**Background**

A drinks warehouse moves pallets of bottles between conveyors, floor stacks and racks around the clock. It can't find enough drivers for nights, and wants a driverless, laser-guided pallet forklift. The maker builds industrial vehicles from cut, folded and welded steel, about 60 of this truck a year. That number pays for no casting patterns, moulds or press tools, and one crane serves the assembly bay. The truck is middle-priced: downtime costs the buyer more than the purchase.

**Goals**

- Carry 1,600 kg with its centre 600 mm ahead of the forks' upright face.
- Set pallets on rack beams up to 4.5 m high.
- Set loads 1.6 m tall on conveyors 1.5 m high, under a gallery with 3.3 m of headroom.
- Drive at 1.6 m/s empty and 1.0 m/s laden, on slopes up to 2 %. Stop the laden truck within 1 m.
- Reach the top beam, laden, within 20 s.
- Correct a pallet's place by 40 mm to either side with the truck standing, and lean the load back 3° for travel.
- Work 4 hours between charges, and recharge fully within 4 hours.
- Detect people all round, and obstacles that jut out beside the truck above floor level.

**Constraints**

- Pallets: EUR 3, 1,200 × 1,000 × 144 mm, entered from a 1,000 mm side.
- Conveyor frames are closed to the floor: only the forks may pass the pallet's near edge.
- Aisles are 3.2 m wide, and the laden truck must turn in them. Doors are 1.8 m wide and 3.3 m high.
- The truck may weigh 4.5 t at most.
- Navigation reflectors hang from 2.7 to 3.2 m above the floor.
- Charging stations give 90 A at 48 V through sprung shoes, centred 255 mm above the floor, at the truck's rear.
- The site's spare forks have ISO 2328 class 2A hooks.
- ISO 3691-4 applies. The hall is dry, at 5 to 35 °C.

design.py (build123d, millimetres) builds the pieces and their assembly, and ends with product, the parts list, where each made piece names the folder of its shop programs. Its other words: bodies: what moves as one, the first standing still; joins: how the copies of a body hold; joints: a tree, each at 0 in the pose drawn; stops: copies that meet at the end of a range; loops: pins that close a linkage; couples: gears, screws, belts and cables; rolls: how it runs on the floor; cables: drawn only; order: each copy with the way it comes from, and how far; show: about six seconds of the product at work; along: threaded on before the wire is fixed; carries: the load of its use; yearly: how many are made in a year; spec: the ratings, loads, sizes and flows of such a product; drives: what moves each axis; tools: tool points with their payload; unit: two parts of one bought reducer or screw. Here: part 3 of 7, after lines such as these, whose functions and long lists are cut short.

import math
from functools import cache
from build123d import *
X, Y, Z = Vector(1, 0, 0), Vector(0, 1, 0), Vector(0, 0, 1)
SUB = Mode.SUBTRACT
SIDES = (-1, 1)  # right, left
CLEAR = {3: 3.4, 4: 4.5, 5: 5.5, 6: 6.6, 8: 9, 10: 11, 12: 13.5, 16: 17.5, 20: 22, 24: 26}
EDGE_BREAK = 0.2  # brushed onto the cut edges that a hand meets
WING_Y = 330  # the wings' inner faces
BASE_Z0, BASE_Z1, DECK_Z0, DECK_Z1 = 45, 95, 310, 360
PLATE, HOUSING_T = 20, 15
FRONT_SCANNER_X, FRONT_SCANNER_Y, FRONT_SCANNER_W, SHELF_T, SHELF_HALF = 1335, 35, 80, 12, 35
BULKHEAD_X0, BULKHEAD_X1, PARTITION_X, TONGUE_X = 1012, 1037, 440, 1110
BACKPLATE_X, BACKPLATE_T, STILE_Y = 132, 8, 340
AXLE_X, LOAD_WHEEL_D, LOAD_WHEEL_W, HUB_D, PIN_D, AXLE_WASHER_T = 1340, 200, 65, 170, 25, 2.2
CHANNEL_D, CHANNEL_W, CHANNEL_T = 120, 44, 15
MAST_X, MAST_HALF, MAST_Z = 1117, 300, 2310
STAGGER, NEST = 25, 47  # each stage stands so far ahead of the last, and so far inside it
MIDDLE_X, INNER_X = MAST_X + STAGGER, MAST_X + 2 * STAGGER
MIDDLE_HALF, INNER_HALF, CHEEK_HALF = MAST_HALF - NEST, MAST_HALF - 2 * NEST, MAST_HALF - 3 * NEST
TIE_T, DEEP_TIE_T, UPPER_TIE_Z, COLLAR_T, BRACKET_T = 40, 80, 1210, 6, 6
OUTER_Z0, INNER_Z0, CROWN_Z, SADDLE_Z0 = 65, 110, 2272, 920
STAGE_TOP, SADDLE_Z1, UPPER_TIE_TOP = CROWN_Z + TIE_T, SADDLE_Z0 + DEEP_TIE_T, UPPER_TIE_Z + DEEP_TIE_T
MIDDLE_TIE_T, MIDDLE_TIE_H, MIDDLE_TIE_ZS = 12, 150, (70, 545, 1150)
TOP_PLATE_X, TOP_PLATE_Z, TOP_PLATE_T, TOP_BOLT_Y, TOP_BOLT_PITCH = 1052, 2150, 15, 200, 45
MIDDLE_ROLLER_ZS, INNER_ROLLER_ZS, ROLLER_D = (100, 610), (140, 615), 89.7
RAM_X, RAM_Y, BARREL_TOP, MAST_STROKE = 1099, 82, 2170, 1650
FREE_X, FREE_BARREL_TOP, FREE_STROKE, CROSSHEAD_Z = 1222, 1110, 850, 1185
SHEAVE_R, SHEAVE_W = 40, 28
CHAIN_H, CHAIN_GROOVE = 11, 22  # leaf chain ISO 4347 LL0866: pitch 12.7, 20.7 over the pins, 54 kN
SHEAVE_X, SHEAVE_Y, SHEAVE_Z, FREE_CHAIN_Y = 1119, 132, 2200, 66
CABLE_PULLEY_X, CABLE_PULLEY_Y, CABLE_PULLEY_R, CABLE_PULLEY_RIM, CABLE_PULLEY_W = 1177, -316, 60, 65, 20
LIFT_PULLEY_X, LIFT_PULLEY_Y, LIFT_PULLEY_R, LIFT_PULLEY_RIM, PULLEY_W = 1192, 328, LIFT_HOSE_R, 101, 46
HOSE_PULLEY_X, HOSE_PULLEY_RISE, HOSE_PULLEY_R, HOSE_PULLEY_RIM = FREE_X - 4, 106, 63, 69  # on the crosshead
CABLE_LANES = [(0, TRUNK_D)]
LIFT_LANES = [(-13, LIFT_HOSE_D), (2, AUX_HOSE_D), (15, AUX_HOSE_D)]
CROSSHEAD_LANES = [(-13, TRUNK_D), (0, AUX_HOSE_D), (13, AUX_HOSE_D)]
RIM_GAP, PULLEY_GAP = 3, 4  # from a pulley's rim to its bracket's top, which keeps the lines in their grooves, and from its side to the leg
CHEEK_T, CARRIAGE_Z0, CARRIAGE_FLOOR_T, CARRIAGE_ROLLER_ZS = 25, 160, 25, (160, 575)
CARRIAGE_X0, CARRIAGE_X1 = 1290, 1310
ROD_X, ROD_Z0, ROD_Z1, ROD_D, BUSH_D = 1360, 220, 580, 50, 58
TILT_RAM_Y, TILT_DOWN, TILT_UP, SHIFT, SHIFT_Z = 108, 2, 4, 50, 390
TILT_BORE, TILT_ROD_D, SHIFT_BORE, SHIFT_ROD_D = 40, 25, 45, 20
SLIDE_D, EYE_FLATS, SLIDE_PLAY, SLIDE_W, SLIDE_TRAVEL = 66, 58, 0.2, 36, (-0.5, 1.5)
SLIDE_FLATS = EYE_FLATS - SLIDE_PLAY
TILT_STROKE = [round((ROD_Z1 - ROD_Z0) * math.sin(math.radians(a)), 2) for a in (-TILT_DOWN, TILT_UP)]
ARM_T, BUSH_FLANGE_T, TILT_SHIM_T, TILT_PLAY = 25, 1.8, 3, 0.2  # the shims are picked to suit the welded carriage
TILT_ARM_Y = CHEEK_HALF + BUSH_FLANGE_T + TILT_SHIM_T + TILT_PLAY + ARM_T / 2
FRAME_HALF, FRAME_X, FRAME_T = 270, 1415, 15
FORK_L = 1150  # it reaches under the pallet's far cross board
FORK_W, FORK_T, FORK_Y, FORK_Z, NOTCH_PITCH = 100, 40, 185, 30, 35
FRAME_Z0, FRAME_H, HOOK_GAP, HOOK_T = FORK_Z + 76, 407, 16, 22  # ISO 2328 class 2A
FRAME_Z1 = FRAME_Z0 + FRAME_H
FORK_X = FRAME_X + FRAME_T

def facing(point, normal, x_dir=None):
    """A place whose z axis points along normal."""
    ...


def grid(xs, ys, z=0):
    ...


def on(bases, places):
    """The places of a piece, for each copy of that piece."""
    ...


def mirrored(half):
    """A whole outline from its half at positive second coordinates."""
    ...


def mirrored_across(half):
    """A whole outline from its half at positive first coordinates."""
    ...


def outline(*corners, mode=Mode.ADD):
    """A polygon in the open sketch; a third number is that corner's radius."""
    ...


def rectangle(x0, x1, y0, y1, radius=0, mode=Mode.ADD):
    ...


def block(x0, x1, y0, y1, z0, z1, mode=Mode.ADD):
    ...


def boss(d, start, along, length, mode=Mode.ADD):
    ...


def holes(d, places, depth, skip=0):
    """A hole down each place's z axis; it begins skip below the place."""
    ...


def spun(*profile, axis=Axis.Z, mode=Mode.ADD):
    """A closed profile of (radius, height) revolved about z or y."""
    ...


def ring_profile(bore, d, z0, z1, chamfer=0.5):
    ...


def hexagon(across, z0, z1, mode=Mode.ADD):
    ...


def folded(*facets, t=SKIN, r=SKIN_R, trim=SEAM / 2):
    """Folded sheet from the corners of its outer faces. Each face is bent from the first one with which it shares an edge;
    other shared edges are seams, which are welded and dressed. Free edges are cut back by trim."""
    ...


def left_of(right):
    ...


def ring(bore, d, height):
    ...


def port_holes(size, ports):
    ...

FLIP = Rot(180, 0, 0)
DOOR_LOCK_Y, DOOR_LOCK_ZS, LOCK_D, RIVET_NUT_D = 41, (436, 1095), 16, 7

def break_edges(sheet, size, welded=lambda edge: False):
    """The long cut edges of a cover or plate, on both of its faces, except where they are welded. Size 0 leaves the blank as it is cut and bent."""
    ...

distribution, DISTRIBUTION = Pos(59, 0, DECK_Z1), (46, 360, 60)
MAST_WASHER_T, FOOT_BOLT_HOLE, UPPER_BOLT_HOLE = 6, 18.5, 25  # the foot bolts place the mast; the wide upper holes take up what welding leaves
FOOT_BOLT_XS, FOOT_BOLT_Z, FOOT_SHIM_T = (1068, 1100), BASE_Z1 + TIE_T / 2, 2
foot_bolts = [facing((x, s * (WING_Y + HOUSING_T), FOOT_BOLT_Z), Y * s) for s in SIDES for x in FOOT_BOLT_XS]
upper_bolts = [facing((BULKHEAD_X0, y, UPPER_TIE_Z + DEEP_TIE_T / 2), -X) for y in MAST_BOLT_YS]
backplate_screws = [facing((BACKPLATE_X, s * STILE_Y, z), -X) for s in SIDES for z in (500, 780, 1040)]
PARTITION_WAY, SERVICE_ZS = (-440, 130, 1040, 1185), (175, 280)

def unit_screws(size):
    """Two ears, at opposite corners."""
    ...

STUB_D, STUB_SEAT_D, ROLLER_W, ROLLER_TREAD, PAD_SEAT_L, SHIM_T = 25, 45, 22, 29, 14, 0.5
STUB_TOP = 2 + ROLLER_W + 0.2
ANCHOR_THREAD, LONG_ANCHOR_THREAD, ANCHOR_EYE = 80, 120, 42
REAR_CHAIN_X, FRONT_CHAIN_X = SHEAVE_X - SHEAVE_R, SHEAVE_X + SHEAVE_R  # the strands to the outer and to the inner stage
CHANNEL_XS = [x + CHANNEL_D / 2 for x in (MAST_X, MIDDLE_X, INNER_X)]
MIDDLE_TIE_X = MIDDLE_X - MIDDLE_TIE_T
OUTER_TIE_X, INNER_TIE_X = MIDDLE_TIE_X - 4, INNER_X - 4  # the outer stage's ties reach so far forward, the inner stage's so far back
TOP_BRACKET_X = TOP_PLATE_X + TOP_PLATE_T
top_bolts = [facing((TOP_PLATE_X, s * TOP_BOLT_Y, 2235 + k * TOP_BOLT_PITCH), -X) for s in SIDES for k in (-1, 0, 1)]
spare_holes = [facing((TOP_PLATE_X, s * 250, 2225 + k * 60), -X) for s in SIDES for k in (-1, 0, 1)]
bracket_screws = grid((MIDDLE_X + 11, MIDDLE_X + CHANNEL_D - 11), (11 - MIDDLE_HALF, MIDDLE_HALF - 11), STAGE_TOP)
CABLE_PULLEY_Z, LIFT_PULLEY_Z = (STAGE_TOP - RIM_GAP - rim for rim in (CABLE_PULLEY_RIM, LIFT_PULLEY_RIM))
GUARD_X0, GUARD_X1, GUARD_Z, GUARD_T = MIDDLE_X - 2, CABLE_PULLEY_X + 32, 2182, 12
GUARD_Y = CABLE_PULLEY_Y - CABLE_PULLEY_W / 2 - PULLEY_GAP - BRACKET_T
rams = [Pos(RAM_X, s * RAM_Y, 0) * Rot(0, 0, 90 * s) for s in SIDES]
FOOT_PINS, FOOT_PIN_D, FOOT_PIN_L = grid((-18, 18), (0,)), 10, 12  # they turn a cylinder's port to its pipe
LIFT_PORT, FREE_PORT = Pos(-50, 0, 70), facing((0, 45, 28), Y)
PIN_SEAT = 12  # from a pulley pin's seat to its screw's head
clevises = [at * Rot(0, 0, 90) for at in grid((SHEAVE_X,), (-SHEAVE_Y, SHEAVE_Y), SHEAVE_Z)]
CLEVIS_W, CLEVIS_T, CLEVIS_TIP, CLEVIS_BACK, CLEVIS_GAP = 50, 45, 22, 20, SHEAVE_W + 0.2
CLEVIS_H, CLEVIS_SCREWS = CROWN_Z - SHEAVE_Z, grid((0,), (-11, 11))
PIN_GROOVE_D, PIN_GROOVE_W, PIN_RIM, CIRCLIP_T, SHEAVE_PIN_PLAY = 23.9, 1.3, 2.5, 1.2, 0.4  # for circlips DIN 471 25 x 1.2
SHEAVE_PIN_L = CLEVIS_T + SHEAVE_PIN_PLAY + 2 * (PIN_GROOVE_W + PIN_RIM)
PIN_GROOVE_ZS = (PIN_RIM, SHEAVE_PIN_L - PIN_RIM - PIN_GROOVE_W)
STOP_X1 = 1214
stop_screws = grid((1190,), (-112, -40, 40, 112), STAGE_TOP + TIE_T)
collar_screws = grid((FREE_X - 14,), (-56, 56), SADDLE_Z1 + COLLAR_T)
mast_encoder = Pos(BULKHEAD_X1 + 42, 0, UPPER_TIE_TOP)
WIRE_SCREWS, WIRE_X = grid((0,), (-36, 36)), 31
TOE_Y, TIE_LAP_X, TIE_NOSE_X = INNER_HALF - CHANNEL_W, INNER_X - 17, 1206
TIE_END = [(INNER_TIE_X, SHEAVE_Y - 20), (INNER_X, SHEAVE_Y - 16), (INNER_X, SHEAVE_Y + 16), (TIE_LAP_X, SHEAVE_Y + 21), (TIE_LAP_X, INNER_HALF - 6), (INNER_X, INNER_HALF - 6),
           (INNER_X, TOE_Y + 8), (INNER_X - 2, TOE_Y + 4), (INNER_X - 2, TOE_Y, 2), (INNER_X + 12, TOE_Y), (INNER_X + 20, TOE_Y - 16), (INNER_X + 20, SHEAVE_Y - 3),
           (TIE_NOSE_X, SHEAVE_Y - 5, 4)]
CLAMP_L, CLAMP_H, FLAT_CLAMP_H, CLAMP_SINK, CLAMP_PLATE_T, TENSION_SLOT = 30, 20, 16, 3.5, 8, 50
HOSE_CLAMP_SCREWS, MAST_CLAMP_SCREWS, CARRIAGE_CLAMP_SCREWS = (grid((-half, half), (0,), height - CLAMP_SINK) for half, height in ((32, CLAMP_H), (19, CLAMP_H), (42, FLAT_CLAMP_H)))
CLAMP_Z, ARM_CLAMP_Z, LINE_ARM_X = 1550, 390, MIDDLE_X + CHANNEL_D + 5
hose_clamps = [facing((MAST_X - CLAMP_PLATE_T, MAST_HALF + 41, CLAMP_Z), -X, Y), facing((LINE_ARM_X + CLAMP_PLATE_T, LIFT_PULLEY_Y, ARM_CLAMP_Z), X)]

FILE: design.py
mast_clamps = [facing((MAST_X + 27, -MAST_HALF, CLAMP_Z), -Y), facing((LINE_ARM_X, CABLE_PULLEY_Y, ARM_CLAMP_Z), -X)]
hose_joint = Pos(LIFT_PULLEY_X + LIFT_PULLEY_R, LIFT_PULLEY_Y + LIFT_LANES[0][0], 240)
carriage_clamps = [facing((INNER_TIE_X, 0, SADDLE_Z1 + 60), -X, Y), facing((CARRIAGE_X0, 0, 365), -X, Y)]  # on the saddle, and on the carriage with the forks lowered


def rollers(stage):
    """The places of a stage's four rollers, which run in the stage outside it."""
    half, zs = (MIDDLE_HALF, INNER_HALF, CHEEK_HALF)[stage], (MIDDLE_ROLLER_ZS, INNER_ROLLER_ZS, CARRIAGE_ROLLER_ZS)[stage]
    return [facing((CHANNEL_XS[stage], s * half, z), Y * s) for s in SIDES for z in zs]


def upright(x, half, z0, z1, stubs=()):
    """The right one; it opens inward."""
    with BuildPart() as channel:
        with BuildSketch(Plane.XY.offset(z0)):
            rectangle(x, x + CHANNEL_D, -half, CHANNEL_W - half)
            rectangle(x + CHANNEL_T, x + CHANNEL_D - CHANNEL_T, CHANNEL_T - half, CHANNEL_W - half, mode=SUB)
        extrude(amount=z1 - z0)
        if stubs:
            holes(STUB_D, stubs, CHANNEL_T)
    return channel.part


def make_right_outer_upright():
    """The cable clamp's rear screw ends in the flange; the front one's hole is tapped through the web."""
    with BuildPart() as channel:
        add(upright(MAST_X, MAST_HALF, OUTER_Z0, MAST_Z))
        for screw, depth in zip(MAST_CLAMP_SCREWS, (12, CHANNEL_T)):
            holes(6, [mast_clamps[0] * screw], depth, CLAMP_H - CLAMP_SINK)
    return channel.part


def make_left_outer_upright():
    return left_of(upright(MAST_X, MAST_HALF, OUTER_Z0, MAST_Z))


def make_right_middle_upright():
    with BuildPart() as channel:
        add(upright(MIDDLE_X, MIDDLE_HALF, OUTER_Z0, STAGE_TOP, rollers(0)[:2]))
        holes(8, bracket_screws[::2], 24)
    return channel.part


def make_left_middle_upright():
    return left_of(make_right_middle_upright())


def make_right_inner_upright():
    return upright(INNER_X, INNER_HALF, INNER_Z0, STAGE_TOP, rollers(1)[:2])


def make_left_inner_upright():
    return left_of(make_right_inner_upright())


def cylinder_seat(places):
    """In a tie: holes for a cylinder's pins, and for the screw that holds it from below."""
    holes(FOOT_PIN_D + 0.2, on(places, FOOT_PINS), FOOT_PIN_L + 4)
    holes(CLEAR[12], places, TIE_T)


def outer_tie_plan(half):
    return mirrored([(BULKHEAD_X1, half), (MAST_X, half), (MAST_X, MAST_HALF - CHANNEL_W - 10), (OUTER_TIE_X, MAST_HALF - CHANNEL_W - 20)])


def make_lower_tie():
    """It rests on the base plate's tongue and against the bulkhead, is bolted between the wing plates, and carries the two lift cylinders;
    the front scanner's lead rises in its notch."""
    with BuildPart() as tie:
        with BuildSketch(Plane.XY.offset(BASE_Z1)):
            outline(*outer_tie_plan(WING_Y - FOOT_SHIM_T))
            rectangle(TONGUE_X - 4, OUTER_TIE_X + 20, -32, 32, 10, SUB)
        extrude(amount=TIE_T)
        holes(16, foot_bolts, 34, HOUSING_T + FOOT_SHIM_T)
        cylinder_seat(on([Pos(0, 0, LIFT_Z)], rams))
    return tie.part


def make_foot_shim():
    """Its thickness is picked to suit the welded chassis."""
    with BuildPart() as shim:
        with BuildSketch(Plane.XZ):
            rectangle(BULKHEAD_X1 + 10, MAST_X, BASE_Z1, LIFT_Z, 3)
            with Locations(*grid(FOOT_BOLT_XS, (FOOT_BOLT_Z,))):
                Circle(FOOT_BOLT_HOLE / 2, mode=SUB)
        extrude(amount=FOOT_SHIM_T / 2, both=True)
    return shim.part


def make_upper_tie():
    """It anchors the main chains, and is notched for the lift cylinders."""
    with BuildPart() as tie:
        with BuildSketch(Plane.XY.offset(UPPER_TIE_Z)):
            outline(*outer_tie_plan(MAST_HALF))
            with Locations(*grid((RAM_X + 30,), (-RAM_Y, RAM_Y))):
                SlotCenterToCenter(60, 60, mode=SUB)
            with Locations(*grid((REAR_CHAIN_X,), (-SHEAVE_Y, SHEAVE_Y))):
                Circle(CLEAR[16] / 2, mode=SUB)
        extrude(amount=DEEP_TIE_T)
        holes(16, upper_bolts, 47, BULKHEAD_X1 - BULKHEAD_X0)
        holes(5, on([mast_encoder], WIRE_SCREWS), 14)
    return tie.part


def make_top_bracket():
    with BuildPart() as bracket:
        with BuildSketch(Plane.YZ.offset(TOP_BRACKET_X)):
            rectangle(-MAST_HALF, 25 - TOP_BOLT_Y, TOP_PLATE_Z + 10, MAST_Z, 3)
        extrude(amount=PLATE)
        holes(16, top_bolts[:3], PLATE, TOP_PLATE_T)
    return bracket.part


def make_top_spacer():
    """It sets the top bracket back from the upright, so that the crown passes."""
    with BuildPart() as bar:
        block(TOP_BRACKET_X + PLATE, MAST_X, -15, 15, TOP_PLATE_Z + 10, MAST_Z)
    return bar.part


def make_mast_top_plate(edge_break=EDGE_BREAK):
    with BuildPart() as plate:
        with BuildSketch(Plane.YZ.offset(TOP_PLATE_X)):
            outline(*mirrored_across([(MAST_HALF, TOP_PLATE_Z, 4), (MAST_HALF, MAST_Z, 4), (165, MAST_Z, 6), (145, MAST_Z - 26, 10)]))
        extrude(amount=TOP_PLATE_T)
        break_edges(plate, edge_break)
        holes(CLEAR[16], top_bolts, TOP_PLATE_T)
        holes(CLEAR[8], spare_holes, TOP_PLATE_T)
    return plate.part


def make_cylinder_collar():
    """It is open at the front, where the middle stage's ties pass."""
    with BuildPart() as collar:
        with BuildSketch():
            outline(*mirrored([(TOP_BRACKET_X - RAM_X, 34), (OUTER_TIE_X - 4 - RAM_X, 34, 8)]))
            Circle(27.8, mode=SUB)
            rectangle(0, 40, -19, 19, mode=SUB)
        extrude(amount=COLLAR_T)
    return collar.part


def make_middle_tie():
    """Lapped on the uprights' rear flanges and welded all round: one behind each pair of rollers, and one between them and the crown."""
    with BuildPart() as tie:
        with BuildSketch(Plane.YZ.offset(MIDDLE_TIE_X)):
            rectangle(6 - MIDDLE_HALF, MIDDLE_HALF - 6, 0, MIDDLE_TIE_H, 5)
        extrude(amount=MIDDLE_TIE_T)
    return tie.part


def make_crown():
    """It is welded behind the uprights' tops. The lift rods push it up, and the main sheaves hang under it."""
    rear, wing = TOP_BRACKET_X + 5, TOP_BRACKET_X + PLATE + 3
    with BuildPart() as crown:
        with BuildSketch(Plane.XY.offset(CROWN_Z)):
            outline(*mirrored([(rear, TOP_BOLT_Y - 45, 10), (wing, TOP_BOLT_Y - 30, 10), (wing, MIDDLE_HALF - 6, 10), (MIDDLE_X, MIDDLE_HALF - 6)]))
        extrude(amount=TIE_T)
        top = Pos(0, 0, STAGE_TOP)
        holes(CLEAR[12], on([top], rams) + on([Pos(0, 0, STAGE_TOP - SHEAVE_Z) * at for at in clevises], CLEVIS_SCREWS), TIE_T)
    return crown.part


def make_crown_gusset():
    """The left one. It makes the crown's joint 150 deep."""
    with BuildPart() as gusset:
        with BuildSketch(Plane.YZ):
            outline((TOE_Y, CROWN_Z), (TOE_Y, CROWN_Z - 20, 10), (MIDDLE_HALF - CHANNEL_W, CROWN_Z - 110, 10), (MIDDLE_HALF - 6, CROWN_Z - 110, 5), (MIDDLE_HALF - 6, CROWN_Z))
        extrude(amount=MIDDLE_TIE_T / 2, both=True)
    return gusset.part


def make_sheave_clevis():
    with BuildPart() as clevis:
        with BuildSketch(Plane.YZ):
            rectangle(-CLEVIS_W / 2, CLEVIS_W / 2, -CLEVIS_TIP, CLEVIS_H)
        extrude(amount=CLEVIS_T / 2, both=True)
        block(-CLEVIS_GAP / 2, CLEVIS_GAP / 2, -CLEVIS_W / 2, CLEVIS_W / 2, -CLEVIS_TIP, CLEVIS_H - CLEVIS_BACK, SUB)
        boss(PIN_D, (-CLEVIS_T / 2, 0, 0), X, CLEVIS_T, SUB)
        holes(12, on([Pos(0, 0, CLEVIS_H)], CLEVIS_SCREWS), CLEVIS_BACK)
    return clevis.part


def make_sheave_pin():
    """A circlip at each end keeps it in the clevis."""
    with BuildPart() as pin:
        spun(*ring_profile(0, PIN_D - 0.03, 0, SHEAVE_PIN_L))
        for z in PIN_GROOVE_ZS:
            spun((PIN_GROOVE_D / 2, z), (PIN_D, z), (PIN_D, z + PIN_GROOVE_W), (PIN_GROOVE_D / 2, z + PIN_GROOVE_W), mode=SUB)
    return pin.part


def make_circlip():
    """DIN 471 25 x 1.2, as it sits in its groove; it is drawn without its lugs"""
    with BuildPart() as clip:
        with BuildSketch():
            Circle(15)
            Circle(PIN_GROOVE_D / 2, mode=SUB)
            rectangle(-1, 1, 0, PIN_D, mode=SUB)
        extrude(amount=CIRCLIP_T)
    return clip.part


def make_sheave_hub():
    return ring(PIN_D, 50, SHEAVE_W)


def make_sheave():
    """ISO 4347: its tread is over five pitches across, and its groove 5 % wider than the chain."""
    tread, rim, low, high = SHEAVE_R - CHAIN_H / 2, SHEAVE_R + 4, (SHEAVE_W - CHAIN_GROOVE) / 2, (SHEAVE_W + CHAIN_GROOVE) / 2
    with BuildPart() as wheel:
        spun((25.05, 0.7), (rim, 0.7), (rim, low - 0.5), (tread, low), (tread, high), (rim, high + 0.5), (rim, SHEAVE_W - 0.7), (25.05, SHEAVE_W - 0.7))
    return wheel.part


def grooves(radius, width, lanes):
    """Middle, width and root radius, from the bracket's side of a pulley that hangs on its left."""
    return [(width / 2 - place, d + 0.4, radius - d / 2) for place, d in reversed(lanes)]


def grooved_pulley(radius, rim, width, lanes):
    """The pin's head lies in its recess."""
    walls = [p for z, w, root in grooves(radius, width, lanes) for p in ((rim, z - w / 2), (root, z - w / 2), (root, z + w / 2), (rim, z + w / 2))]
    hub = 0.2 - PULLEY_GAP
    with BuildPart() as pulley:
        spun((15.1, hub), (20, hub), (20, 0), (rim, 0), *walls, (rim, width), (20, width), (20, width - 3.2), (15.1, width - 3.2))
    return pulley.part


def make_cable_pulley():
    """The carriage's cable bends on 8 diameters."""
    return grooved_pulley(CABLE_PULLEY_R, CABLE_PULLEY_RIM, CABLE_PULLEY_W, CABLE_LANES)


def make_lift_hose_pulley():
    """For the free-lift hose, on a root of R86, and the two auxiliary hoses."""
    return grooved_pulley(LIFT_PULLEY_R, LIFT_PULLEY_RIM, PULLEY_W, LIFT_LANES)


def make_hose_pulley():
    """For the auxiliary hoses, on a root of R58, and the cable."""
    return grooved_pulley(HOSE_PULLEY_R, HOSE_PULLEY_RIM, PULLEY_W, CROSSHEAD_LANES)


def pulley_pin(width):
    """A screw through it draws it against its seat; the screw's head lies inside."""
    top, head = PULLEY_GAP + width, PULLEY_GAP + width - 3
    with BuildPart() as pin:
        spun((5.5, 0), (14.5, 0), (15, 0.5), (15, head), (19, head), (19, top), (9, top), (9, PIN_SEAT), (5.5, PIN_SEAT))
    return pin.part


def make_pulley_pin():
    return pulley_pin(PULLEY_W)


def make_short_pulley_pin():
    return pulley_pin(CABLE_PULLEY_W)


def pulley_bracket(x, y, z, width, x1, z0):
    """As on the right, for a pulley at x, y, z. It reaches from the middle upright's end over the outer one, and is notched for the inner stage's roller."""
    out, top = y - width / 2 - PULLEY_GAP - BRACKET_T, STAGE_TOP + BRACKET_T
    x0, front, inner = GUARD_X0, MIDDLE_X + CHANNEL_D + 2, 23 - MIDDLE_HALF
    with BuildPart() as bracket:
        folded([(x0, out, top), (x1, out, top), (x1, -290, top), (front, -MIDDLE_HALF - 6, top), (front, inner, top), (x0, inner, top)],
               [(x0, out, top), (x1, out, top), (x1, out, z0), (x0, out, z0)], t=BRACKET_T, r=8, trim=0)
        with BuildSketch(Plane.XY.offset(STAGE_TOP)):
            rectangle(CHANNEL_XS[1] - 34, CHANNEL_XS[1] + 34, inner - 10, inner + 10, 5)
        extrude(amount=BRACKET_T, mode=SUB)
        holes(CLEAR[8], bracket_screws[::2], BRACKET_T, -BRACKET_T)
        holes(CLEAR[10], [facing((x, out, z), -Y)], BRACKET_T)
    return bracket.part


def make_right_pulley_bracket():
    return pulley_bracket(CABLE_PULLEY_X, CABLE_PULLEY_Y, CABLE_PULLEY_Z, CABLE_PULLEY_W, GUARD_X1, GUARD_Z)


def make_left_pulley_bracket():
    return left_of(pulley_bracket(LIFT_PULLEY_X, -LIFT_PULLEY_Y, LIFT_PULLEY_Z, PULLEY_W, 2 * LIFT_PULLEY_X - GUARD_X0, GUARD_Z))


def make_pulley_guard():
    """The bar across the right bracket's lower edge, which fends racking off the pulley's nut."""
    with BuildPart() as bar:
        block(GUARD_X0, GUARD_X1, GUARD_Y - GUARD_T, GUARD_Y, GUARD_Z, GUARD_Z + GUARD_T)
    return bar.part


def clamp_plate(x, t, corners, screws, slotted):
    """A plate across the mast that carries a line clamp."""
    with BuildPart() as plate:
        with BuildSketch(Plane.YZ.offset(x)):
            outline(*corners)
            with Locations(*[(at.position.Y, at.position.Z) for at in screws]):
                if slotted:
                    SlotCenterToCenter(TENSION_SLOT, CLEAR[6], rotation=90, mode=SUB)
                else:
                    Circle(3, mode=SUB)
        extrude(amount=t)
    return plate.part

def make_hose_bracket():
    """On the left outer upright's rear flange."""
    y0, y1, z0, z1 = MAST_HALF - CHANNEL_W + 6, MAST_HALF + 86, CLAMP_Z - 40, CLAMP_Z + 40
    return clamp_plate(MAST_X - CLAMP_PLATE_T, CLAMP_PLATE_T, [(y0, z0, 3), (y1, z0, 8), (y1, z1, 8), (y0, z1, 3)], on(hose_clamps[:1], HOSE_CLAMP_SCREWS), True)


def line_arm(tip, screws, slotted):
    """From an inner upright's web, in front of the other two stages, to the strand that falls from the pulley."""
    root, z0, z1 = math.copysign(INNER_HALF, tip), ARM_CLAMP_Z - 40, ARM_CLAMP_Z + 40
    return clamp_plate(LINE_ARM_X, CLAMP_PLATE_T, [(root, z0), (tip, z0, 8), (tip, z1, 8), (root, z1)], screws, slotted)


def make_hose_arm():
    return line_arm(LIFT_PULLEY_Y + 44, on(hose_clamps[1:], HOSE_CLAMP_SCREWS), False)


def make_cable_arm():
    return line_arm(CABLE_PULLEY_Y - 32, on(mast_clamps[1:], MAST_CLAMP_SCREWS), True)


def make_joint_lug():
    """On the left inner upright's web; it holds the free-lift line's bulkhead coupling."""
    x, y, z = hose_joint.position
    with BuildPart() as lug:
        with BuildSketch(Plane.XY.offset(z)):
            outline((LINE_ARM_X, INNER_HALF), (INNER_X + CHANNEL_D - 3, INNER_HALF), (x + 15, y - 15, 15), (x + 15, y + 15, 15), (LINE_ARM_X, y + 15, 15))
            with Locations((x, y)):
                Circle(8.5, mode=SUB)
        extrude(amount=-BRACKET_T)
    return lug.part


def make_saddle_plate():
    """It stands on the saddle, between the chains' anchors."""
    half = [(36, SADDLE_Z1), (36, SADDLE_Z1 + 14), (52, SADDLE_Z1 + 24, 5), (52, SADDLE_Z1 + 98, 6)]
    return clamp_plate(INNER_TIE_X, BRACKET_T, mirrored_across(half), on(carriage_clamps[:1], CARRIAGE_CLAMP_SCREWS), True)


def make_inner_foot():
    """The main chains lift it, and the free-lift cylinder stands on it."""
    rear, front, wing, room = MIDDLE_X + 3, INNER_X + CHANNEL_D + 36, MIDDLE_X + CHANNEL_D + 4, FRONT_SCANNER_W / 2 + 7
    with BuildPart() as tie:
        with BuildSketch(Plane.XY.offset(INNER_Z0)):
            outline(*mirrored([(rear, INNER_HALF, 10), (wing, INNER_HALF), (wing, 262, 5), (front, 262, 10)]))
            rectangle(FRONT_SCANNER_X - room, front + 20, FRONT_SCANNER_Y - room, FRONT_SCANNER_Y + room, 10, SUB)  # round the front scanner
            with Locations(*grid((FRONT_CHAIN_X,), (-SHEAVE_Y, SHEAVE_Y))):
                Circle(CLEAR[16] / 2, mode=SUB)
        extrude(amount=-TIE_T)
        cylinder_seat([Pos(FREE_X, 0, INNER_Z0)])
    return tie.part


def make_saddle():
    """The inner stage's middle tie: it cradles the free-lift cylinder and anchors its chains.
    Each end has a fillet of throat 4 all round its lap and the flange's toe, 240 long: about 16 N/mm2 with the rated load."""
    with BuildPart() as tie:
        with BuildSketch(Plane.XY.offset(SADDLE_Z0)):
            outline(*mirrored([*TIE_END, (TIE_NOSE_X, 80, 5), (FREE_X - 4, 70, 8)]))
            with Locations((FREE_X, 0)):
                Circle(39, mode=SUB)
            with Locations(*grid((FREE_X - SHEAVE_R,), (-FREE_CHAIN_Y, FREE_CHAIN_Y))):
                Circle(CLEAR[16] / 2, mode=SUB)
        extrude(amount=DEEP_TIE_T)
        holes(8, collar_screws, 20, COLLAR_T)
    return tie.part


def make_saddle_collar():
    with BuildPart() as collar:
        with BuildSketch(Plane.XY.offset(SADDLE_Z1)):
            with Locations((FREE_X, 0)):
                Circle(46)
            rectangle(FREE_X - 24, FREE_X - 2, -68, 68, 6)
            with Locations((FREE_X, 0)):
                Circle(37.8, mode=SUB)
        extrude(amount=COLLAR_T)
        holes(CLEAR[8], collar_screws, COLLAR_T)
    return collar.part


def make_inner_top_tie():
    with BuildPart() as tie:
        with BuildSketch(Plane.XY.offset(STAGE_TOP)):
            outline(*mirrored(TIE_END))
        extrude(amount=-DEEP_TIE_T)
        holes(12, stop_screws, 30, TIE_T)
    return tie.part


def make_carriage_stop():
    """It goes on when the carriage is in, and keeps it from running out at the top. The cheeks' shoulders meet it beside its screws:
    the ram's whole 24.5 kN at the relief valve's pressure ask 46 kN of them, and each bears 70."""
    with BuildPart() as stop:
        with BuildSketch(Plane.XY.offset(STAGE_TOP)):
            outline(*mirrored([(INNER_TIE_X, CHEEK_HALF, 30), (STOP_X1, CHEEK_HALF, 4)]))
        extrude(amount=TIE_T)
        holes(CLEAR[12], stop_screws, TIE_T)
    return stop.part


def make_roller_stub():
    """Its spigot is plug-welded in the web; its origin lies on the web's face."""
    seat, top = STUB_SEAT_D / 2 - 0.02, STUB_TOP
    with BuildPart() as stub:
        spun((0, -11), (STUB_D / 2 - 0.55, -11), (STUB_D / 2 - 0.05, -10.5), (STUB_D / 2 - 0.05, 0), (28, 0), (28, 2), (seat, 2), (seat, top - 0.6), (seat - 0.6, top),
             (10.5, top), (10, top - 0.5), (10, top - PAD_SEAT_L), (0, top - PAD_SEAT_L))
    return stub.part


# At full height the rated load bows the mast 90 forward, and a roller carries 17.5 kN at most: 735 N/mm2 on the 26.5 of its tread that touch.
# It is 770 at 110 % of the load, and 815 with a hoisting factor of 1.2; S355 bears 820 in rolling.
def make_mast_roller():
    """Rollers are picked by their diameter to suit the channel; the outer ring reaches round the side pad, turns on the inner, and both are drawn as one"""
    with BuildPart() as roller:
        spun((STUB_SEAT_D / 2, 2), (ROLLER_D / 2, 2, 1), (ROLLER_D / 2, 2 + ROLLER_TREAD, 1.5), (33, 2 + ROLLER_TREAD), (33, ROLLER_W), (31, ROLLER_W), (31, 2 + ROLLER_W),
            (STUB_SEAT_D / 2, 2 + ROLLER_W))
    return roller.part


def make_side_pad():
    """It keeps the roller on its stub, and bears on the web; the shim under it sets the side play."""
    low, face = STUB_TOP + SHIM_T, NEST - CHANNEL_T - 0.3
    with BuildPart() as pad:
        spun((0, low - 12), (9.3, low - 12), (10.04, low - 11), (10.04, low), (28, low), (28, face - 1), (27, face), (0, face))
    return pad.part


def barrel(d, ram_d, length, stroke):
    """A plunger cylinder on two pins and an M12 screw; the ram's collar meets the bore's floor and the gland."""
    gland, floor = length - 40, length - 100 - stroke
    with BuildPart() as tube:
        spun((0, 0), (d / 2, 0), (d / 2, length - 2), (d / 2 - 2, length), (ram_d / 2 + 0.05, length), (ram_d / 2 + 0.05, gland),
             (ram_d / 2 + 2.5, gland), (ram_d / 2 + 2.5, floor), (0, floor))
        for at in FOOT_PINS:
            boss(FOOT_PIN_D, at.position, -Z, FOOT_PIN_L)
        holes(12, [FLIP], 24)
    return tube.part


def plunger(d, barrel_length, stroke, top):
    floor = barrel_length - 100 - stroke
    spun((0, floor), (d / 2 + 2.45, floor), (d / 2 + 2.45, floor + 60), (d / 2, floor + 60), (d / 2, top), (0, top))


LIFT_Z = BASE_Z1 + TIE_T
FREE_RAM_TOP = CROSSHEAD_Z - 47 - INNER_Z0


def make_lift_barrel():
    """The block at its foot holds the hose-burst valve, and takes the pipe from above."""
    port = LIFT_PORT.position
    with BuildPart() as tube:
        add(barrel(55, 40, BARREL_TOP - LIFT_Z, MAST_STROKE))
        block(port.X - 16, -20, -16, 16, 20, port.Z)
        port_holes(12, [LIFT_PORT])
    return tube.part


def make_lift_rod():
    with BuildPart() as rod:
        plunger(40, BARREL_TOP - LIFT_Z, MAST_STROKE, CROWN_Z - LIFT_Z)
        holes(12, [Pos(0, 0, CROWN_Z - LIFT_Z)], 28)
    return rod.part


def make_free_lift_barrel():
    with BuildPart() as tube:
        add(barrel(75, 60, FREE_BARREL_TOP - INNER_Z0, FREE_STROKE))
        boss(26, FREE_PORT.position, -Y, 15)
        port_holes(10, [FREE_PORT])
    return tube.part


def make_free_lift_ram():
    with BuildPart() as ram:
        plunger(60, FREE_BARREL_TOP - INNER_Z0, FREE_STROKE, FREE_RAM_TOP)
        boss(20, (0, 0, FREE_RAM_TOP), Z, 22)
    return ram.part


CROSSHEAD_HALF, CROSSHEAD_TOP, SHAFT_THREAD_L = FREE_CHAIN_Y - SHEAVE_W / 2, 28, 26


def make_crosshead():
    with BuildPart() as head:
        block(-30, 30, -CROSSHEAD_HALF, CROSSHEAD_HALF, -47, CROSSHEAD_TOP)
        boss(PIN_D, (0, -CROSSHEAD_HALF, 0), Y, 2 * CROSSHEAD_HALF, SUB)
        boss(20, (0, 0, -47), Z, 47, SUB)
    return head.part


def make_crosshead_bracket():
    """It stands on the crosshead and carries the hose pulley."""
    x, out, top = HOSE_PULLEY_X - FREE_X, PULLEY_W / 2 + PULLEY_GAP + BRACKET_T, HOSE_PULLEY_RISE + HOSE_PULLEY_RIM + RIM_GAP + BRACKET_T
    with BuildPart() as bracket:
        folded([(-25, out, CROSSHEAD_TOP), (25, out, CROSSHEAD_TOP), (25, out, top), (-25, out, top)],
               [(-25, out, top), (25, out, top), (25, -PULLEY_W / 2, top), (-25, -PULLEY_W / 2, top)], t=BRACKET_T, r=8, trim=0)
        holes(CLEAR[10], [facing((x, out, HOSE_PULLEY_RISE), Y)], BRACKET_T)
    return bracket.part


def make_crosshead_shaft():
    length = 2 * (CROSSHEAD_HALF + SHEAVE_W) - 0.4
    with BuildPart() as shaft:
        spun(*ring_profile(0, PIN_D - 0.03, 0, length, 1))
        holes(10, [Pos(0, 0, length), FLIP], SHAFT_THREAD_L)
    return shaft.part


def chain_anchor(thread):
    """Its origin lies under the tie; the stud passes through, between two nuts that set the chain's length."""
    top = thread + ANCHOR_EYE
    with BuildPart() as anchor:
        boss(16, (0, 0, -19), Z, thread + 19)
        with BuildSketch(Plane.XY.offset(thread)):
            RectangleRounded(22, 22, 5)
        extrude(amount=ANCHOR_EYE)
        for y in (-5, 5):
            block(-11, 11, y - 2, y + 2, top - 22, top, SUB)
    return anchor.part


def line_clamp(lanes, height, screws):
    """Its screws draw its two ribbed halves onto the lines; they are drawn shut, as one"""
    half = screws[1].position.X + 8
    with BuildPart() as clamp:
        block(-half, half, -CLAMP_L / 2, CLAMP_L / 2, 0, height)
        for place, d in lanes:
            boss(d, (place, -CLAMP_L / 2, height / 2), Y, CLAMP_L, SUB)
        holes(CLEAR[6], screws, height)
        holes(11, screws, CLAMP_SINK, -CLAMP_SINK)
    return clamp.part


def make_wire_encoder():
    with BuildPart() as encoder:
        block(-14, 14, -44, 44, 0, 4)
        block(-32, 38, -27, 27, 0, 58)
        holes(CLEAR[5], on([Pos(0, 0, 4)], WIRE_SCREWS), 4)
    return encoder.part


# ---------------------------------------------------------------- Carriage, drawn with the forks lowered

CHEEK_Y, FLOOR_Z = CHEEK_HALF - CHEEK_T / 2, CARRIAGE_Z0 + CARRIAGE_FLOOR_T
CHEEK_IN = CHEEK_HALF - CHEEK_T
tilt_cylinders = grid((0,), (-TILT_RAM_Y, TILT_RAM_Y))
TILT_SCREWS = [facing((x, y, FLOOR_Z), -Z) for x in (1226, 1292) for y in (-11, 11)]
TILT_BARREL_TOP = FLOOR_Z + 70
TILT_PORTS = grid((1232, 1270), (0,), TILT_BARREL_TOP)  # the piston's side and the rod's
carriage_valve, carriage_node = facing((CARRIAGE_X1, 80, 513), X), facing((CARRIAGE_X1, -82, 490), X)
CARRIAGE_VALVE_W, CARRIAGE_VALVE_H, CARRIAGE_VALVE_D = 104, 76, 52
TILT_PIPE_PORTS = [facing((x, -CARRIAGE_VALVE_H / 2, 13), -Y) for x in (-38, -12, 40, 14)]  # in the order of the barrels' ports
FEED_PORTS = [facing((x, -CARRIAGE_VALVE_H / 2, 40), -Y) for x in (-25, 5)]
SHIFT_HOSE_PORTS = [facing((-CARRIAGE_VALVE_W / 2, y, 41), -X) for y in (19, -13)]
SHIFT_PORTS = grid((0,), (42, 72), 33)
CARRIAGE_SCREWS = grid((-40, 40), (0,))
carriage_encoder = facing((CARRIAGE_X1, -56, 298), X)
SHIFT_SCREW_ZS = (-42, 42)
SHIFT_SCREWS = [facing((ROD_X, ARM_T / 2, SHIFT_Z + z), Y) for z in SHIFT_SCREW_ZS]
INCLINOMETER_SEAT, INCLINOMETER_SCREWS = facing((ROD_X, ARM_T / 2, 290), Y), grid((-24, 24), (0,))
RIB_Y, BAR_X = FRAME_HALF - CHEEK_T / 2, FRAME_X - FRAME_T
NECK_R = 6  # at the root of the rib's neck, where the forks' upper hooks pass
ROD_L, ROD_SEAT_D, BUSH_BORE, BUSH_SEAT_D = 2 * (FRAME_HALF + SHIFT), ROD_D + 0.1, ROD_D + 0.3, BUSH_D + 0.09
GREASE_W, GREASE_DEPTH, GREASE_HOLE, BUSH_LAND, BUSH_CROWN = 3, 0.8, 2.5, 14, 0.06
ARM_W, ARM_END, EYE_R = 76, 44, 42
SLIDE_BORE, SLIDE_CROWN, SLIDE_NIPPLE = ROD_D + 0.12, 0.06, facing((0, SLIDE_D / 2, 0), Y)
CHEEK_SHOULDER_Z = STAGE_TOP - 2 * FREE_STROKE - 5  # at full free lift it stands 5 under the carriage stop
CHEEK_NIPPLE = facing((ROD_X + EYE_R, 0, ROD_Z1), X)
cross_screws = [facing((ROD_X, 0, z + way * ARM_END), Z * way) for z, way in zip((ROD_Z0, ROD_Z1), SIDES)]
BAR_H, LIP, HOOK_BAR, HOOK_L = 78, 16, 35, 60
RIB_HEEL, RIB_TOE = Vector(ROD_X - EYE_R, 0, ROD_Z0 - 30), Vector(BAR_X - 20, 0, FRAME_Z0 + LIP)  # the ends of the rib's slanted lower edge
RIB_SLANT = (RIB_TOE - RIB_HEEL).normalized()
NIPPLE_FROM_HEEL, NIPPLE_THREAD_L, GREASE_WAY = 20, 15, 3.5  # the lower nipple stands in that edge, where it passes the inner stage's hose joint at any tilt
RIB_NIPPLES = [facing(RIB_HEEL + RIB_SLANT * NIPPLE_FROM_HEEL, Y.cross(RIB_SLANT)), facing((ROD_X - EYE_R, 0, ROD_Z1), -X)]
end_stops = grid((FRAME_X + FRAME_T / 2,), (12 - FRAME_HALF, FRAME_HALF - 12), FRAME_Z1)  # ISO 3691-1: their heads keep the hooks on the lip
FORK_TIP, FORK_TAPER, TIP_SENSOR_L = FORK_T + FORK_L, 480, 40
LOCK_SCREW, TIP_SENSOR = Pos(-HOOK_GAP / 2 - 1, 0, FRAME_Z1 - FORK_Z + HOOK_T), facing((FORK_TIP - 6, 0, FORK_T - 10), X)
FORK_WAY = [(0, 220), (FORK_T / 2, 220), (FORK_T / 2, FORK_T / 2), (FORK_TIP - FORK_TAPER, FORK_T / 2), (FORK_TIP - 6 - TIP_SENSOR_L, FORK_T - 10)]  # the tip sensor's lead
pallet_sensor = facing((FORK_X, 0, 300), X)
SENSOR_SCREWS = grid((0,), (-38, 38))


def make_carriage_cheek():
    """The shoulder over its upper roller meets the carriage stop."""
    rear, front, low, nose = CHANNEL_XS[2] - 35, CHANNEL_XS[2] + 35, CARRIAGE_ROLLER_ZS[0] - 34, EYE_R
    with BuildPart() as cheek:
        with BuildSketch(Plane.XZ):
            outline((rear, low, 15), (front, low, 15), (front + 15, CARRIAGE_Z0, 10), (CARRIAGE_X1, CARRIAGE_Z0, 3), (CARRIAGE_X1, ROD_Z1 - 90, 20),
                    (ROD_X + nose, ROD_Z1 - 22, 40), (ROD_X + nose, ROD_Z1 + 56, 42), (front, ROD_Z1 + 56, 10), (STOP_X1 + 12, CHEEK_SHOULDER_Z, 10), (rear, CHEEK_SHOULDER_Z, 3))
            with Locations((ROD_X, ROD_Z1)):
                Circle(BUSH_D / 2, mode=SUB)
            with Locations(*[(CHANNEL_XS[2], z) for z in CARRIAGE_ROLLER_ZS]):
                Circle(STUB_D / 2, mode=SUB)
        extrude(amount=CHEEK_T / 2, both=True)
        holes(6, [CHEEK_NIPPLE], EYE_R)
    return cheek.part


def make_carriage_floor():
    """It takes the chains and the tilt cylinders, and is cut away to pass the saddle."""
    with BuildPart() as floor:
        with BuildSketch(Plane.XY.offset(CARRIAGE_Z0)):
            outline(*mirrored([(CARRIAGE_X1, CHEEK_IN), (1212, CHEEK_IN), (1212, 84, 3), (FREE_X + 12, 84, 8), (FREE_X + 22, 48, 6), (FREE_X + 50, 36, 8)]))
            with Locations(*grid((FREE_X + SHEAVE_R,), (-FREE_CHAIN_Y, FREE_CHAIN_Y))):
                Circle(CLEAR[16] / 2, mode=SUB)
        extrude(amount=CARRIAGE_FLOOR_T)
        holes(CLEAR[10], on(tilt_cylinders, TILT_SCREWS), CARRIAGE_FLOOR_T, -CARRIAGE_FLOOR_T)
    return floor.part


def make_carriage_wall():
    """The hoses and the cable come through its window."""
    with BuildPart() as plate:
        with BuildSketch(Plane.YZ.offset(CARRIAGE_X0)):
            outline(*mirrored_across([(80, FLOOR_Z), (80, 330, 8), (CHEEK_IN, 330), (CHEEK_IN, CHEEK_SHOULDER_Z)]))
            rectangle(-20, 56, 262, 335, 12, SUB)
        extrude(amount=CARRIAGE_X1 - CARRIAGE_X0)
        holes(6, on([carriage_valve, carriage_node], CARRIAGE_SCREWS), PLATE)
        holes(5, on([carriage_encoder], WIRE_SCREWS), PLATE)
        holes(6, on(carriage_clamps[1:], CARRIAGE_CLAMP_SCREWS), PLATE, FLAT_CLAMP_H - CLAMP_SINK)
    return plate.part


def make_rod_bush_blank(seat_d=BUSH_SEAT_D):
    """Its origin lies under the flange. The bore closes by 0.07 as it is pressed in; it widens toward both ends, where the loaded rod slopes by 1 in 100."""
    bore, mouth, seat, top = BUSH_BORE / 2, BUSH_BORE / 2 + BUSH_CROWN, seat_d / 2, BUSH_FLANGE_T
    with BuildPart() as bush:
        spun((mouth + 0.5, top), (34, top), (34, 0), (seat, 0), (seat, 1 - CHEEK_T), (seat - 0.6, -CHEEK_T), (mouth + 0.5, -CHEEK_T), (mouth, 0.5 - CHEEK_T),
             (bore, (-CHEEK_T - BUSH_LAND) / 2), (bore, (BUSH_LAND - CHEEK_T) / 2), (mouth, top - 0.5))
    return bush.part


def make_rod_bush():
    """Grease runs from the nipple round the outer groove, through the hole, and round the rod in the inner groove."""
    low, high = ((s * GREASE_W - CHEEK_T) / 2 for s in SIDES)
    with BuildPart() as bush:
        add(make_rod_bush_blank())
        for r0, r1 in ((0, BUSH_BORE / 2 + GREASE_DEPTH), (BUSH_D / 2 - GREASE_DEPTH, BUSH_D)):
            spun((r0, low), (r1, low), (r1, high), (r0, high), mode=SUB)
        boss(GREASE_HOLE, (0, 0, -CHEEK_T / 2), Y, BUSH_D, SUB)
    return bush.part


def grease_nipple(neck):
    """DIN 71412 A, M6 x 1, with a hexagon so long."""
    with BuildPart() as nipple:
        boss(6, (0, 0, -5.5), Z, 5.5)
        hexagon(7, 0, neck)
        spun((0, neck), (2.4, neck), (2.4, neck + 2.5), (3.25, neck + 4), (2.2, neck + 7), (0, neck + 7))
    return nipple.part


def make_guide_rod():
    """A screw across it locks each tilt arm."""
    with BuildPart() as rod:
        boss(ROD_D, (0, 0, 0), Z, ROD_L)
        holes(10.2, [facing((0, ROD_D / 2, ROD_L / 2 + s * TILT_ARM_Y), Y) for s in SIDES], ROD_D)
    return rod.part


def make_tilt_arm():
    """The forks' upper hooks pass in its notch."""
    with BuildPart() as arm:
        with BuildSketch(Plane.XZ):
            with Locations((ROD_X, (ROD_Z0 + ROD_Z1) / 2)):
                RectangleRounded(ARM_W, ROD_Z1 - ROD_Z0 + 2 * ARM_END, 25)
            rectangle(FORK_X - HOOK_BAR - 3, FORK_X, FRAME_Z1 - 22, FRAME_Z1 + HOOK_T + 5, 5, SUB)
            with Locations((ROD_X, ROD_Z0), (ROD_X, ROD_Z1)):
                Circle(ROD_SEAT_D / 2, mode=SUB)
            with Locations((ROD_X, SHIFT_Z)):
                Circle(SHIFT_ROD_D / 2 + 1, mode=SUB)
        extrude(amount=ARM_T / 2, both=True)
        holes(10, SHIFT_SCREWS, ARM_T)
        holes(5, on([INCLINOMETER_SEAT], INCLINOMETER_SCREWS), 15)
        holes(CLEAR[10], cross_screws, ARM_END)
        holes(10, cross_screws, 52, ARM_END)
    return arm.part


def make_tilt_barrel():
    with BuildPart() as case:
        block(1214, CARRIAGE_X1 - 2, -25, 25, FLOOR_Z, TILT_BARREL_TOP)
        port_holes(6, TILT_PORTS)
        boss(TILT_BORE, (1243 + TILT_STROKE[0], 0, ROD_Z0), X, 12 + TILT_STROKE[1] - TILT_STROKE[0], SUB)
        boss(TILT_ROD_D + 0.1, (1255, 0, ROD_Z0), X, 60, SUB)
        holes(10, TILT_SCREWS, 14)
    return case.part


def make_tilt_ram():
    """The slide block rises and falls between the flats of its eye; the block's nipple stands in the hole on top."""
    low, high = SLIDE_TRAVEL
    with BuildPart() as ram:
        with BuildSketch(Plane.XZ):
            with Locations((ROD_X, ROD_Z0 + (low + high) / 2)):
                SlotCenterToCenter(high - low, 2 * EYE_R, rotation=90)
                Rectangle(EYE_FLATS + 14, 4 * EYE_R, mode=Mode.INTERSECT)
        extrude(amount=SLIDE_W / 2, both=True)
        boss(TILT_BORE - 0.1, (1243, 0, ROD_Z0), X, 12)
        boss(TILT_ROD_D, (1255, 0, ROD_Z0), X, ROD_X - 32 - 1255)
        with BuildSketch(Plane.XZ):
            with Locations((ROD_X, ROD_Z0 + (low + high) / 2)):
                SlotCenterToCenter(high - low, SLIDE_D, rotation=90)
                Rectangle(EYE_FLATS, 4 * EYE_R, mode=Mode.INTERSECT)
        extrude(amount=SLIDE_W / 2, both=True, mode=SUB)
        boss(9, (ROD_X, 0, ROD_Z0), Z, 2 * EYE_R, SUB)
    return ram.part


def make_slide_block_blank():
    """Its bore widens toward both ends, where the loaded rod slopes."""
    bore, mouth, half = SLIDE_BORE / 2, SLIDE_BORE / 2 + SLIDE_CROWN, SLIDE_W / 2
    with BuildPart() as shoe:
        spun(*mirrored([(bore, BUSH_LAND / 2), (mouth, half - 0.5), (mouth + 0.5, half), (SLIDE_D / 2 - 0.5, half), (SLIDE_D / 2, half - 0.5)]))
    return shoe.part


def make_slide_block():
    """The rated 16.2 kN press 9 N/mm2 on its bore and 15 on its flat. Grease runs from the nipple round the rod, and through a hole to each flat."""
    with BuildPart() as shoe:
        add(make_slide_block_blank())
        boss(SLIDE_BORE + 2 * GREASE_DEPTH, (0, 0, -GREASE_W / 2), Z, GREASE_W, SUB)
        block(-SLIDE_FLATS / 2, SLIDE_FLATS / 2, -SLIDE_D, SLIDE_D, -SLIDE_W, SLIDE_W, Mode.INTERSECT)
        boss(GREASE_HOLE, (-SLIDE_D, 0, 0), X, 2 * SLIDE_D, SUB)
        holes(6, [SLIDE_NIPPLE], SLIDE_D / 2)
    return shoe.part


def make_shift_barrel():
    """Its origin lies on the arm's inner face."""
    with BuildPart() as case:
        with BuildSketch(Plane.XZ):
            RectangleRounded(60, 106, 10)
        extrude(amount=-12)
        boss(SHIFT_BORE + 13, (0, 12, 0), Y, 150)
        block(-11, 11, 31, 83, 0, SHIFT_PORTS[0].position.Z)
        port_holes(6, SHIFT_PORTS)
        boss(SHIFT_BORE, (0, 30, 0), Y, 2 * SHIFT + 20, SUB)
        boss(SHIFT_ROD_D + 0.1, (0, 0, 0), Y, 30, SUB)
        holes(CLEAR[10], [facing((0, 12, z), Y) for z in SHIFT_SCREW_ZS], 12)
    return case.part


def make_shift_rod():
    tip = TILT_ARM_Y - ARM_T / 2 - (FRAME_HALF - CHEEK_T)
    with BuildPart() as rod:
        boss(SHIFT_BORE - 0.1, (0, 30 + SHIFT, 0), Y, 20)
        boss(SHIFT_ROD_D, (0, tip, 0), Y, 30 + SHIFT - tip)
        boss(12, (0, tip, 0), Y, 26, SUB)
    return rod.part


def make_frame_rib():
    rear, top = ROD_X - EYE_R, FRAME_Z1 - LIP
    with BuildPart() as rib:
        with BuildSketch(Plane.XZ):
            outline((BAR_X, FRAME_Z0 + LIP), (BAR_X, top), (BAR_X - 8, top + 2, NECK_R), (BAR_X - 8, ROD_Z1 - 40, 10), (BAR_X + 2, ROD_Z1 - 20, 20), (BAR_X + 2, ROD_Z1 + 42, 40),
                    (rear, ROD_Z1 + 42, 40), (RIB_HEEL.X, RIB_HEEL.Z, 40), (RIB_TOE.X, RIB_TOE.Z, 10))
            with Locations((ROD_X, ROD_Z0), (ROD_X, ROD_Z1)):
                Circle(BUSH_D / 2, mode=SUB)
            with Locations((ROD_X, SHIFT_Z)):
                Circle(CLEAR[12] / 2, mode=SUB)
        extrude(amount=CHEEK_T / 2, both=True)
        holes(6, RIB_NIPPLES, NIPPLE_THREAD_L)
        holes(GREASE_WAY, RIB_NIPPLES[:1], EYE_R)
    return rib.part


def make_frame_bar():
    with BuildPart() as bar:
        with BuildSketch(Plane.YZ):
            rectangle(-FRAME_HALF, FRAME_HALF, 0, BAR_H, 1)
        extrude(amount=FRAME_T)
    return bar.part


def make_fork_plate(edge_break=EDGE_BREAK):
    """ISO 2328 class 2A: its upper and lower edges are the lips for the hooks, with notches for the locking screws."""
    with BuildPart() as plate:
        with BuildSketch(Plane.YZ.offset(FRAME_X)):
            rectangle(-FRAME_HALF, FRAME_HALF, FRAME_Z0, FRAME_Z1, 3)
            for s in SIDES:
                rectangle(s * 35, s * 230, FRAME_Z0 + LIP + BAR_H + 10, FRAME_Z1 - LIP - BAR_H - 10, 20, SUB)
                with Locations(*[(s * (FORK_Y + k * NOTCH_PITCH), FRAME_Z1) for k in (-2, -1, 0, 1)]):
                    SlotOverall(24, 15, rotation=90, mode=SUB)
        extrude(amount=FRAME_T)
        break_edges(plate, edge_break)
        holes(5, on([pallet_sensor], SENSOR_SCREWS), FRAME_T)
        holes(18, [pallet_sensor], FRAME_T)
        holes(8, end_stops, 22)
    return plate.part


def make_fork():
    """ISO 2330, with hooks to ISO 2328 class 2A. Its origin lies at the upset heel; the blade thins toward the tip."""
    upper, lower = FRAME_Z1 - FORK_Z, FRAME_Z0 - 2 - FORK_Z
    top = upper + HOOK_T + 4
    hook = [(0, 0), (0, HOOK_T), (-HOOK_BAR, HOOK_T), (-HOOK_BAR, HOOK_T - HOOK_BAR), (-HOOK_GAP, HOOK_T - HOOK_BAR), (-HOOK_GAP, 0)]
    with BuildPart() as fork:
        with BuildSketch(Plane.XZ):
            outline((0, 0, 30), (FORK_TIP - FORK_TAPER, 0), (FORK_TIP, 20, 6), (FORK_TIP, FORK_T, 10), (FORK_T, FORK_T, 15), (FORK_T, top, 12), (0, top))
        extrude(amount=FORK_W / 2, both=True)
        with BuildSketch(Plane.XZ):
            outline(*[(x, upper + z) for x, z in hook])
            outline(*[(x, lower - z) for x, z in reversed(hook)])
        extrude(amount=HOOK_L / 2, both=True)
        with BuildSketch(Plane.XZ):  # a covered groove along the neutral axis, drawn as a channel
            mouth, knee, heel, bend, end = FORK_WAY
            walls = [[(mouth[0], mouth[1] + d), (knee[0] + d, knee[1] + d, 13 + d), (heel[0] + d, heel[1] + d, 30 - d), (bend[0], bend[1] + d), (end[0], end[1] + d)]
                     for d in (-4, 4)]
            outline(*walls[0], *reversed(walls[1]))
        extrude(amount=4, both=True, mode=SUB)
        holes(12, [TIP_SENSOR], TIP_SENSOR_L + 8, -6)
        holes(10, [LOCK_SCREW], HOOK_T)
    return fork.part


def make_tip_sensor():
    with BuildPart() as sensor:
        boss(12, (0, 0, 0), -Z, TIP_SENSOR_L)
        holes(1.5, grid((-4.5, 4.5), (0,)), 2)  # for a pin spanner
        holes(6, [Location()], 0.5)
    return sensor.part


def make_inclinometer():
    with BuildPart() as sensor:
        block(-32, 32, -12, 12, 0, 4)
        block(-17, 17, -20, 20, 0, 22)
        holes(CLEAR[5], on([Pos(0, 0, 4)], INCLINOMETER_SCREWS), 4)
    return sensor.part


# ---------------------------------------------------------------- Electrics and fittings

at_backplate = lambda y, z: facing((BACKPLATE_X, y, z), -X, -Y)
# Units on the backplate: place, width, height and depth
INVERTER_Z, SWITCHGEAR_Z = 580, 790
traction_inverter, steering_inverter, pump_inverter = (at_backplate(y, INVERTER_Z) for y in (-215, 0, 215))
main_fuse, main_contactor, branch_fuses, charge_contactor, converter, precharge, driver_board = (at_backplate(y, SWITCHGEAR_Z) for y in (-310, -243, -176, -109, 30, 135, 225))
INVERTER, SMALL_INVERTER, FUSE, CONTACTOR, CONVERTER = (190, 160, 85), (150, 160, 60), (40, 100, 40), (66, 100, 75), (150, 100, 60)
BOARD_W, BOARD_H, BOARD_T, STANDOFF_H = 120, 80, 1.6, 10
BOARD_SCREWS = grid((5 - BOARD_W / 2, BOARD_W / 2 - 5), (5 - BOARD_H / 2, BOARD_H / 2 - 5))
CHANNEL_PLUG_XS, SUPPLY_PLUG_X, INPUT_PLUG_X, PLUG_PITCH = (26, 0, -26), 35.5, -20, 5.08
DIN_Z, DIN_L, DIN_SCREW_YS = 975, 620, (-295, 0, 295)
computer, plc, safety_controller, network_switch = (at_backplate(y, DIN_Z) for y in (-190, -20, 115, 225))
COMPUTER, PLC, SAFETY, SWITCH = (180, 120, 90), (130, 100, 80), (110, 110, 100), (70, 110, 90)
END_CLAMP = (6, 46, 32)  # one on each side of each unit on the rail
end_clamps = [at * Pos(s * (size[0] + END_CLAMP[0]) / 2, 0, 0) for at, size in zip((computer, plc, safety_controller, network_switch), (COMPUTER, PLC, SAFETY, SWITCH))
    for s in SIDES]
end_clamps.sort(key=lambda at: at.position.Y)
WAY_ZS, WAY_Y, WAY_L, WAY_H = (702, 880), 162, 300, 34  # cable slots in the backplate
backplate_ways = [at_backplate(s * WAY_Y, z) for s in SIDES for z in WAY_ZS]
backplate_units = [(traction_inverter, INVERTER), (steering_inverter, SMALL_INVERTER), (pump_inverter, INVERTER), (main_fuse, FUSE), (main_contactor, CONTACTOR),
                   (branch_fuses, FUSE), (charge_contactor, CONTACTOR), (converter, CONVERTER), (precharge, FUSE)]
backplate_unit_screws = [at * screw for at, size in backplate_units for screw in unit_screws(size)]


def make_backplate():
    """It also spreads the inverters' heat."""
    with BuildPart() as plate:
        with BuildSketch(Plane.YZ.offset(BACKPLATE_X)):
            rectangle(-STILE_Y - 15, STILE_Y + 15, 470, 1070, 8)
            with Locations(*grid((-WAY_Y, WAY_Y), WAY_ZS)):
                RectangleRounded(WAY_L, WAY_H, 12, mode=SUB)
        extrude(amount=BACKPLATE_T)
        holes(CLEAR[8], backplate_screws, BACKPLATE_T)
        holes(5, backplate_unit_screws, BACKPLATE_T, 4)
        holes(5, [at_backplate(y, DIN_Z) for y in DIN_SCREW_YS], BACKPLATE_T)
        holes(3, on([driver_board], BOARD_SCREWS), BACKPLATE_T)
    return plate.part


def edge_trim(width, height, radius, plate):
    """It lines an opening that cables pass; its origin lies on the plate's face."""
    with BuildPart() as trim:
        for grow, amount, mode in ((3, 1.5, Mode.ADD), (0, -plate, Mode.ADD), (-1.5, 1.5, SUB), (-1.5, -plate, SUB)):
            with BuildSketch():
                RectangleRounded(width + 2 * grow, height + 2 * grow, radius + grow)
            extrude(amount=amount, mode=mode)
    return trim.part


def make_backplate_trim():
    return edge_trim(WAY_L, WAY_H, 12, BACKPLATE_T)


def make_partition_trim():
    y0, y1, z0, z1 = PARTITION_WAY
    return edge_trim(y1 - y0, z1 - z0, 25, PLATE)


def grommet(hole, plate):
    """It is pushed into a hole that cables pass; its origin lies on the plate's face."""
    r = hole / 2
    with BuildPart() as bush:
        spun((r - 2, -plate), (r + 0.04, -plate), (r + 0.04, 0), (r + 2.5, 0), (r + 2.5, 2), (r - 2, 2, 1.5))
    return bush.part


def make_rivet_nut():
    """As it goes in; setting it swells the shank behind the sheet"""
    with BuildPart() as insert:
        spun((2.5, 0), (RIVET_NUT_D / 2 + 0.02, 0), (RIVET_NUT_D / 2 + 0.02, -11), (2.5, -11))
    return insert.part


def plate_unit(size, fins=0):
    width, height, depth = size
    with BuildPart() as unit:
        with BuildSketch():
            RectangleRounded(width, height, 5)
        extrude(amount=depth)
        for at in unit_screws(size):
            block(at.position.X - 9, at.position.X + 9, 0, math.copysign(height / 2 + 15, at.position.Y), 0, 4)
        for k in range(fins):
            x = (k - (fins - 1) / 2) * 14
            block(x - 4, x + 4, -height / 2, 0, depth - 14, depth, SUB)
        holes(CLEAR[5], unit_screws(size), 4)
    return unit.part


def make_power_inverter():
    return plate_unit(INVERTER, 11)


def make_steering_inverter():
    return plate_unit(SMALL_INVERTER, 9)


def make_fuse_holder():
    return plate_unit(FUSE)


def make_precharge_unit():
    return plate_unit(FUSE, 2)


def make_distribution_block():
    return plate_unit(DISTRIBUTION)


def make_contactor():
    return plate_unit(CONTACTOR)


def make_converter():
    return plate_unit(CONVERTER, 9)


def make_din_rail():
    """EN 60715, 35 x 7.5."""
    with BuildPart() as rail:
        with BuildSketch(Plane.YZ):
            outline(*mirrored_across([(13.5, 0), (13.5, 6.5), (17.5, 6.5), (17.5, 7.5), (12.5, 7.5), (12.5, 1)]))
        extrude(amount=DIN_L / 2, both=True)
        holes(CLEAR[5], grid(DIN_SCREW_YS, (0,), 1), 1)
    return rail.part


def rail_unit(size, sockets):
    width, height, depth = size
    with BuildPart() as unit:
        block(-width / 2, width / 2, -height / 2, height / 2, 2, depth)
        block(-width / 2, width / 2, -17.5, 17.5, 6.5, 7.5, SUB)
        block(-width / 2, width / 2, -14, 14, 2, 6.5, SUB)
        for k in range(sockets):
            x = (k - (sockets - 1) / 2) * 22
            block(x - 7, x + 7, -30, -16, depth - 10, depth, SUB)
    return unit.part


def make_rail_end_clamp():
    return rail_unit(END_CLAMP, 0)


def make_computer():
    return rail_unit(COMPUTER, 6)


def make_plc():
    return rail_unit(PLC, 4)


def make_safety_controller():
    return rail_unit(SAFETY, 4)


def make_network_switch():
    return rail_unit(SWITCH, 3)


def make_valve_driver_board():
    with BuildPart() as board:
        with BuildSketch():
            Rectangle(BOARD_W, BOARD_H)
            with Locations(*BOARD_SCREWS):
                Circle(1.6, mode=SUB)
        extrude(amount=BOARD_T)
    return board.part


def make_board_standoff():
    with BuildPart() as post:
        hexagon(5.5, 0, STANDOFF_H)
        boss(3, (0, 0, -6), Z, 6)
        holes(3, [Pos(0, 0, STANDOFF_H)], 7)
    return post.part
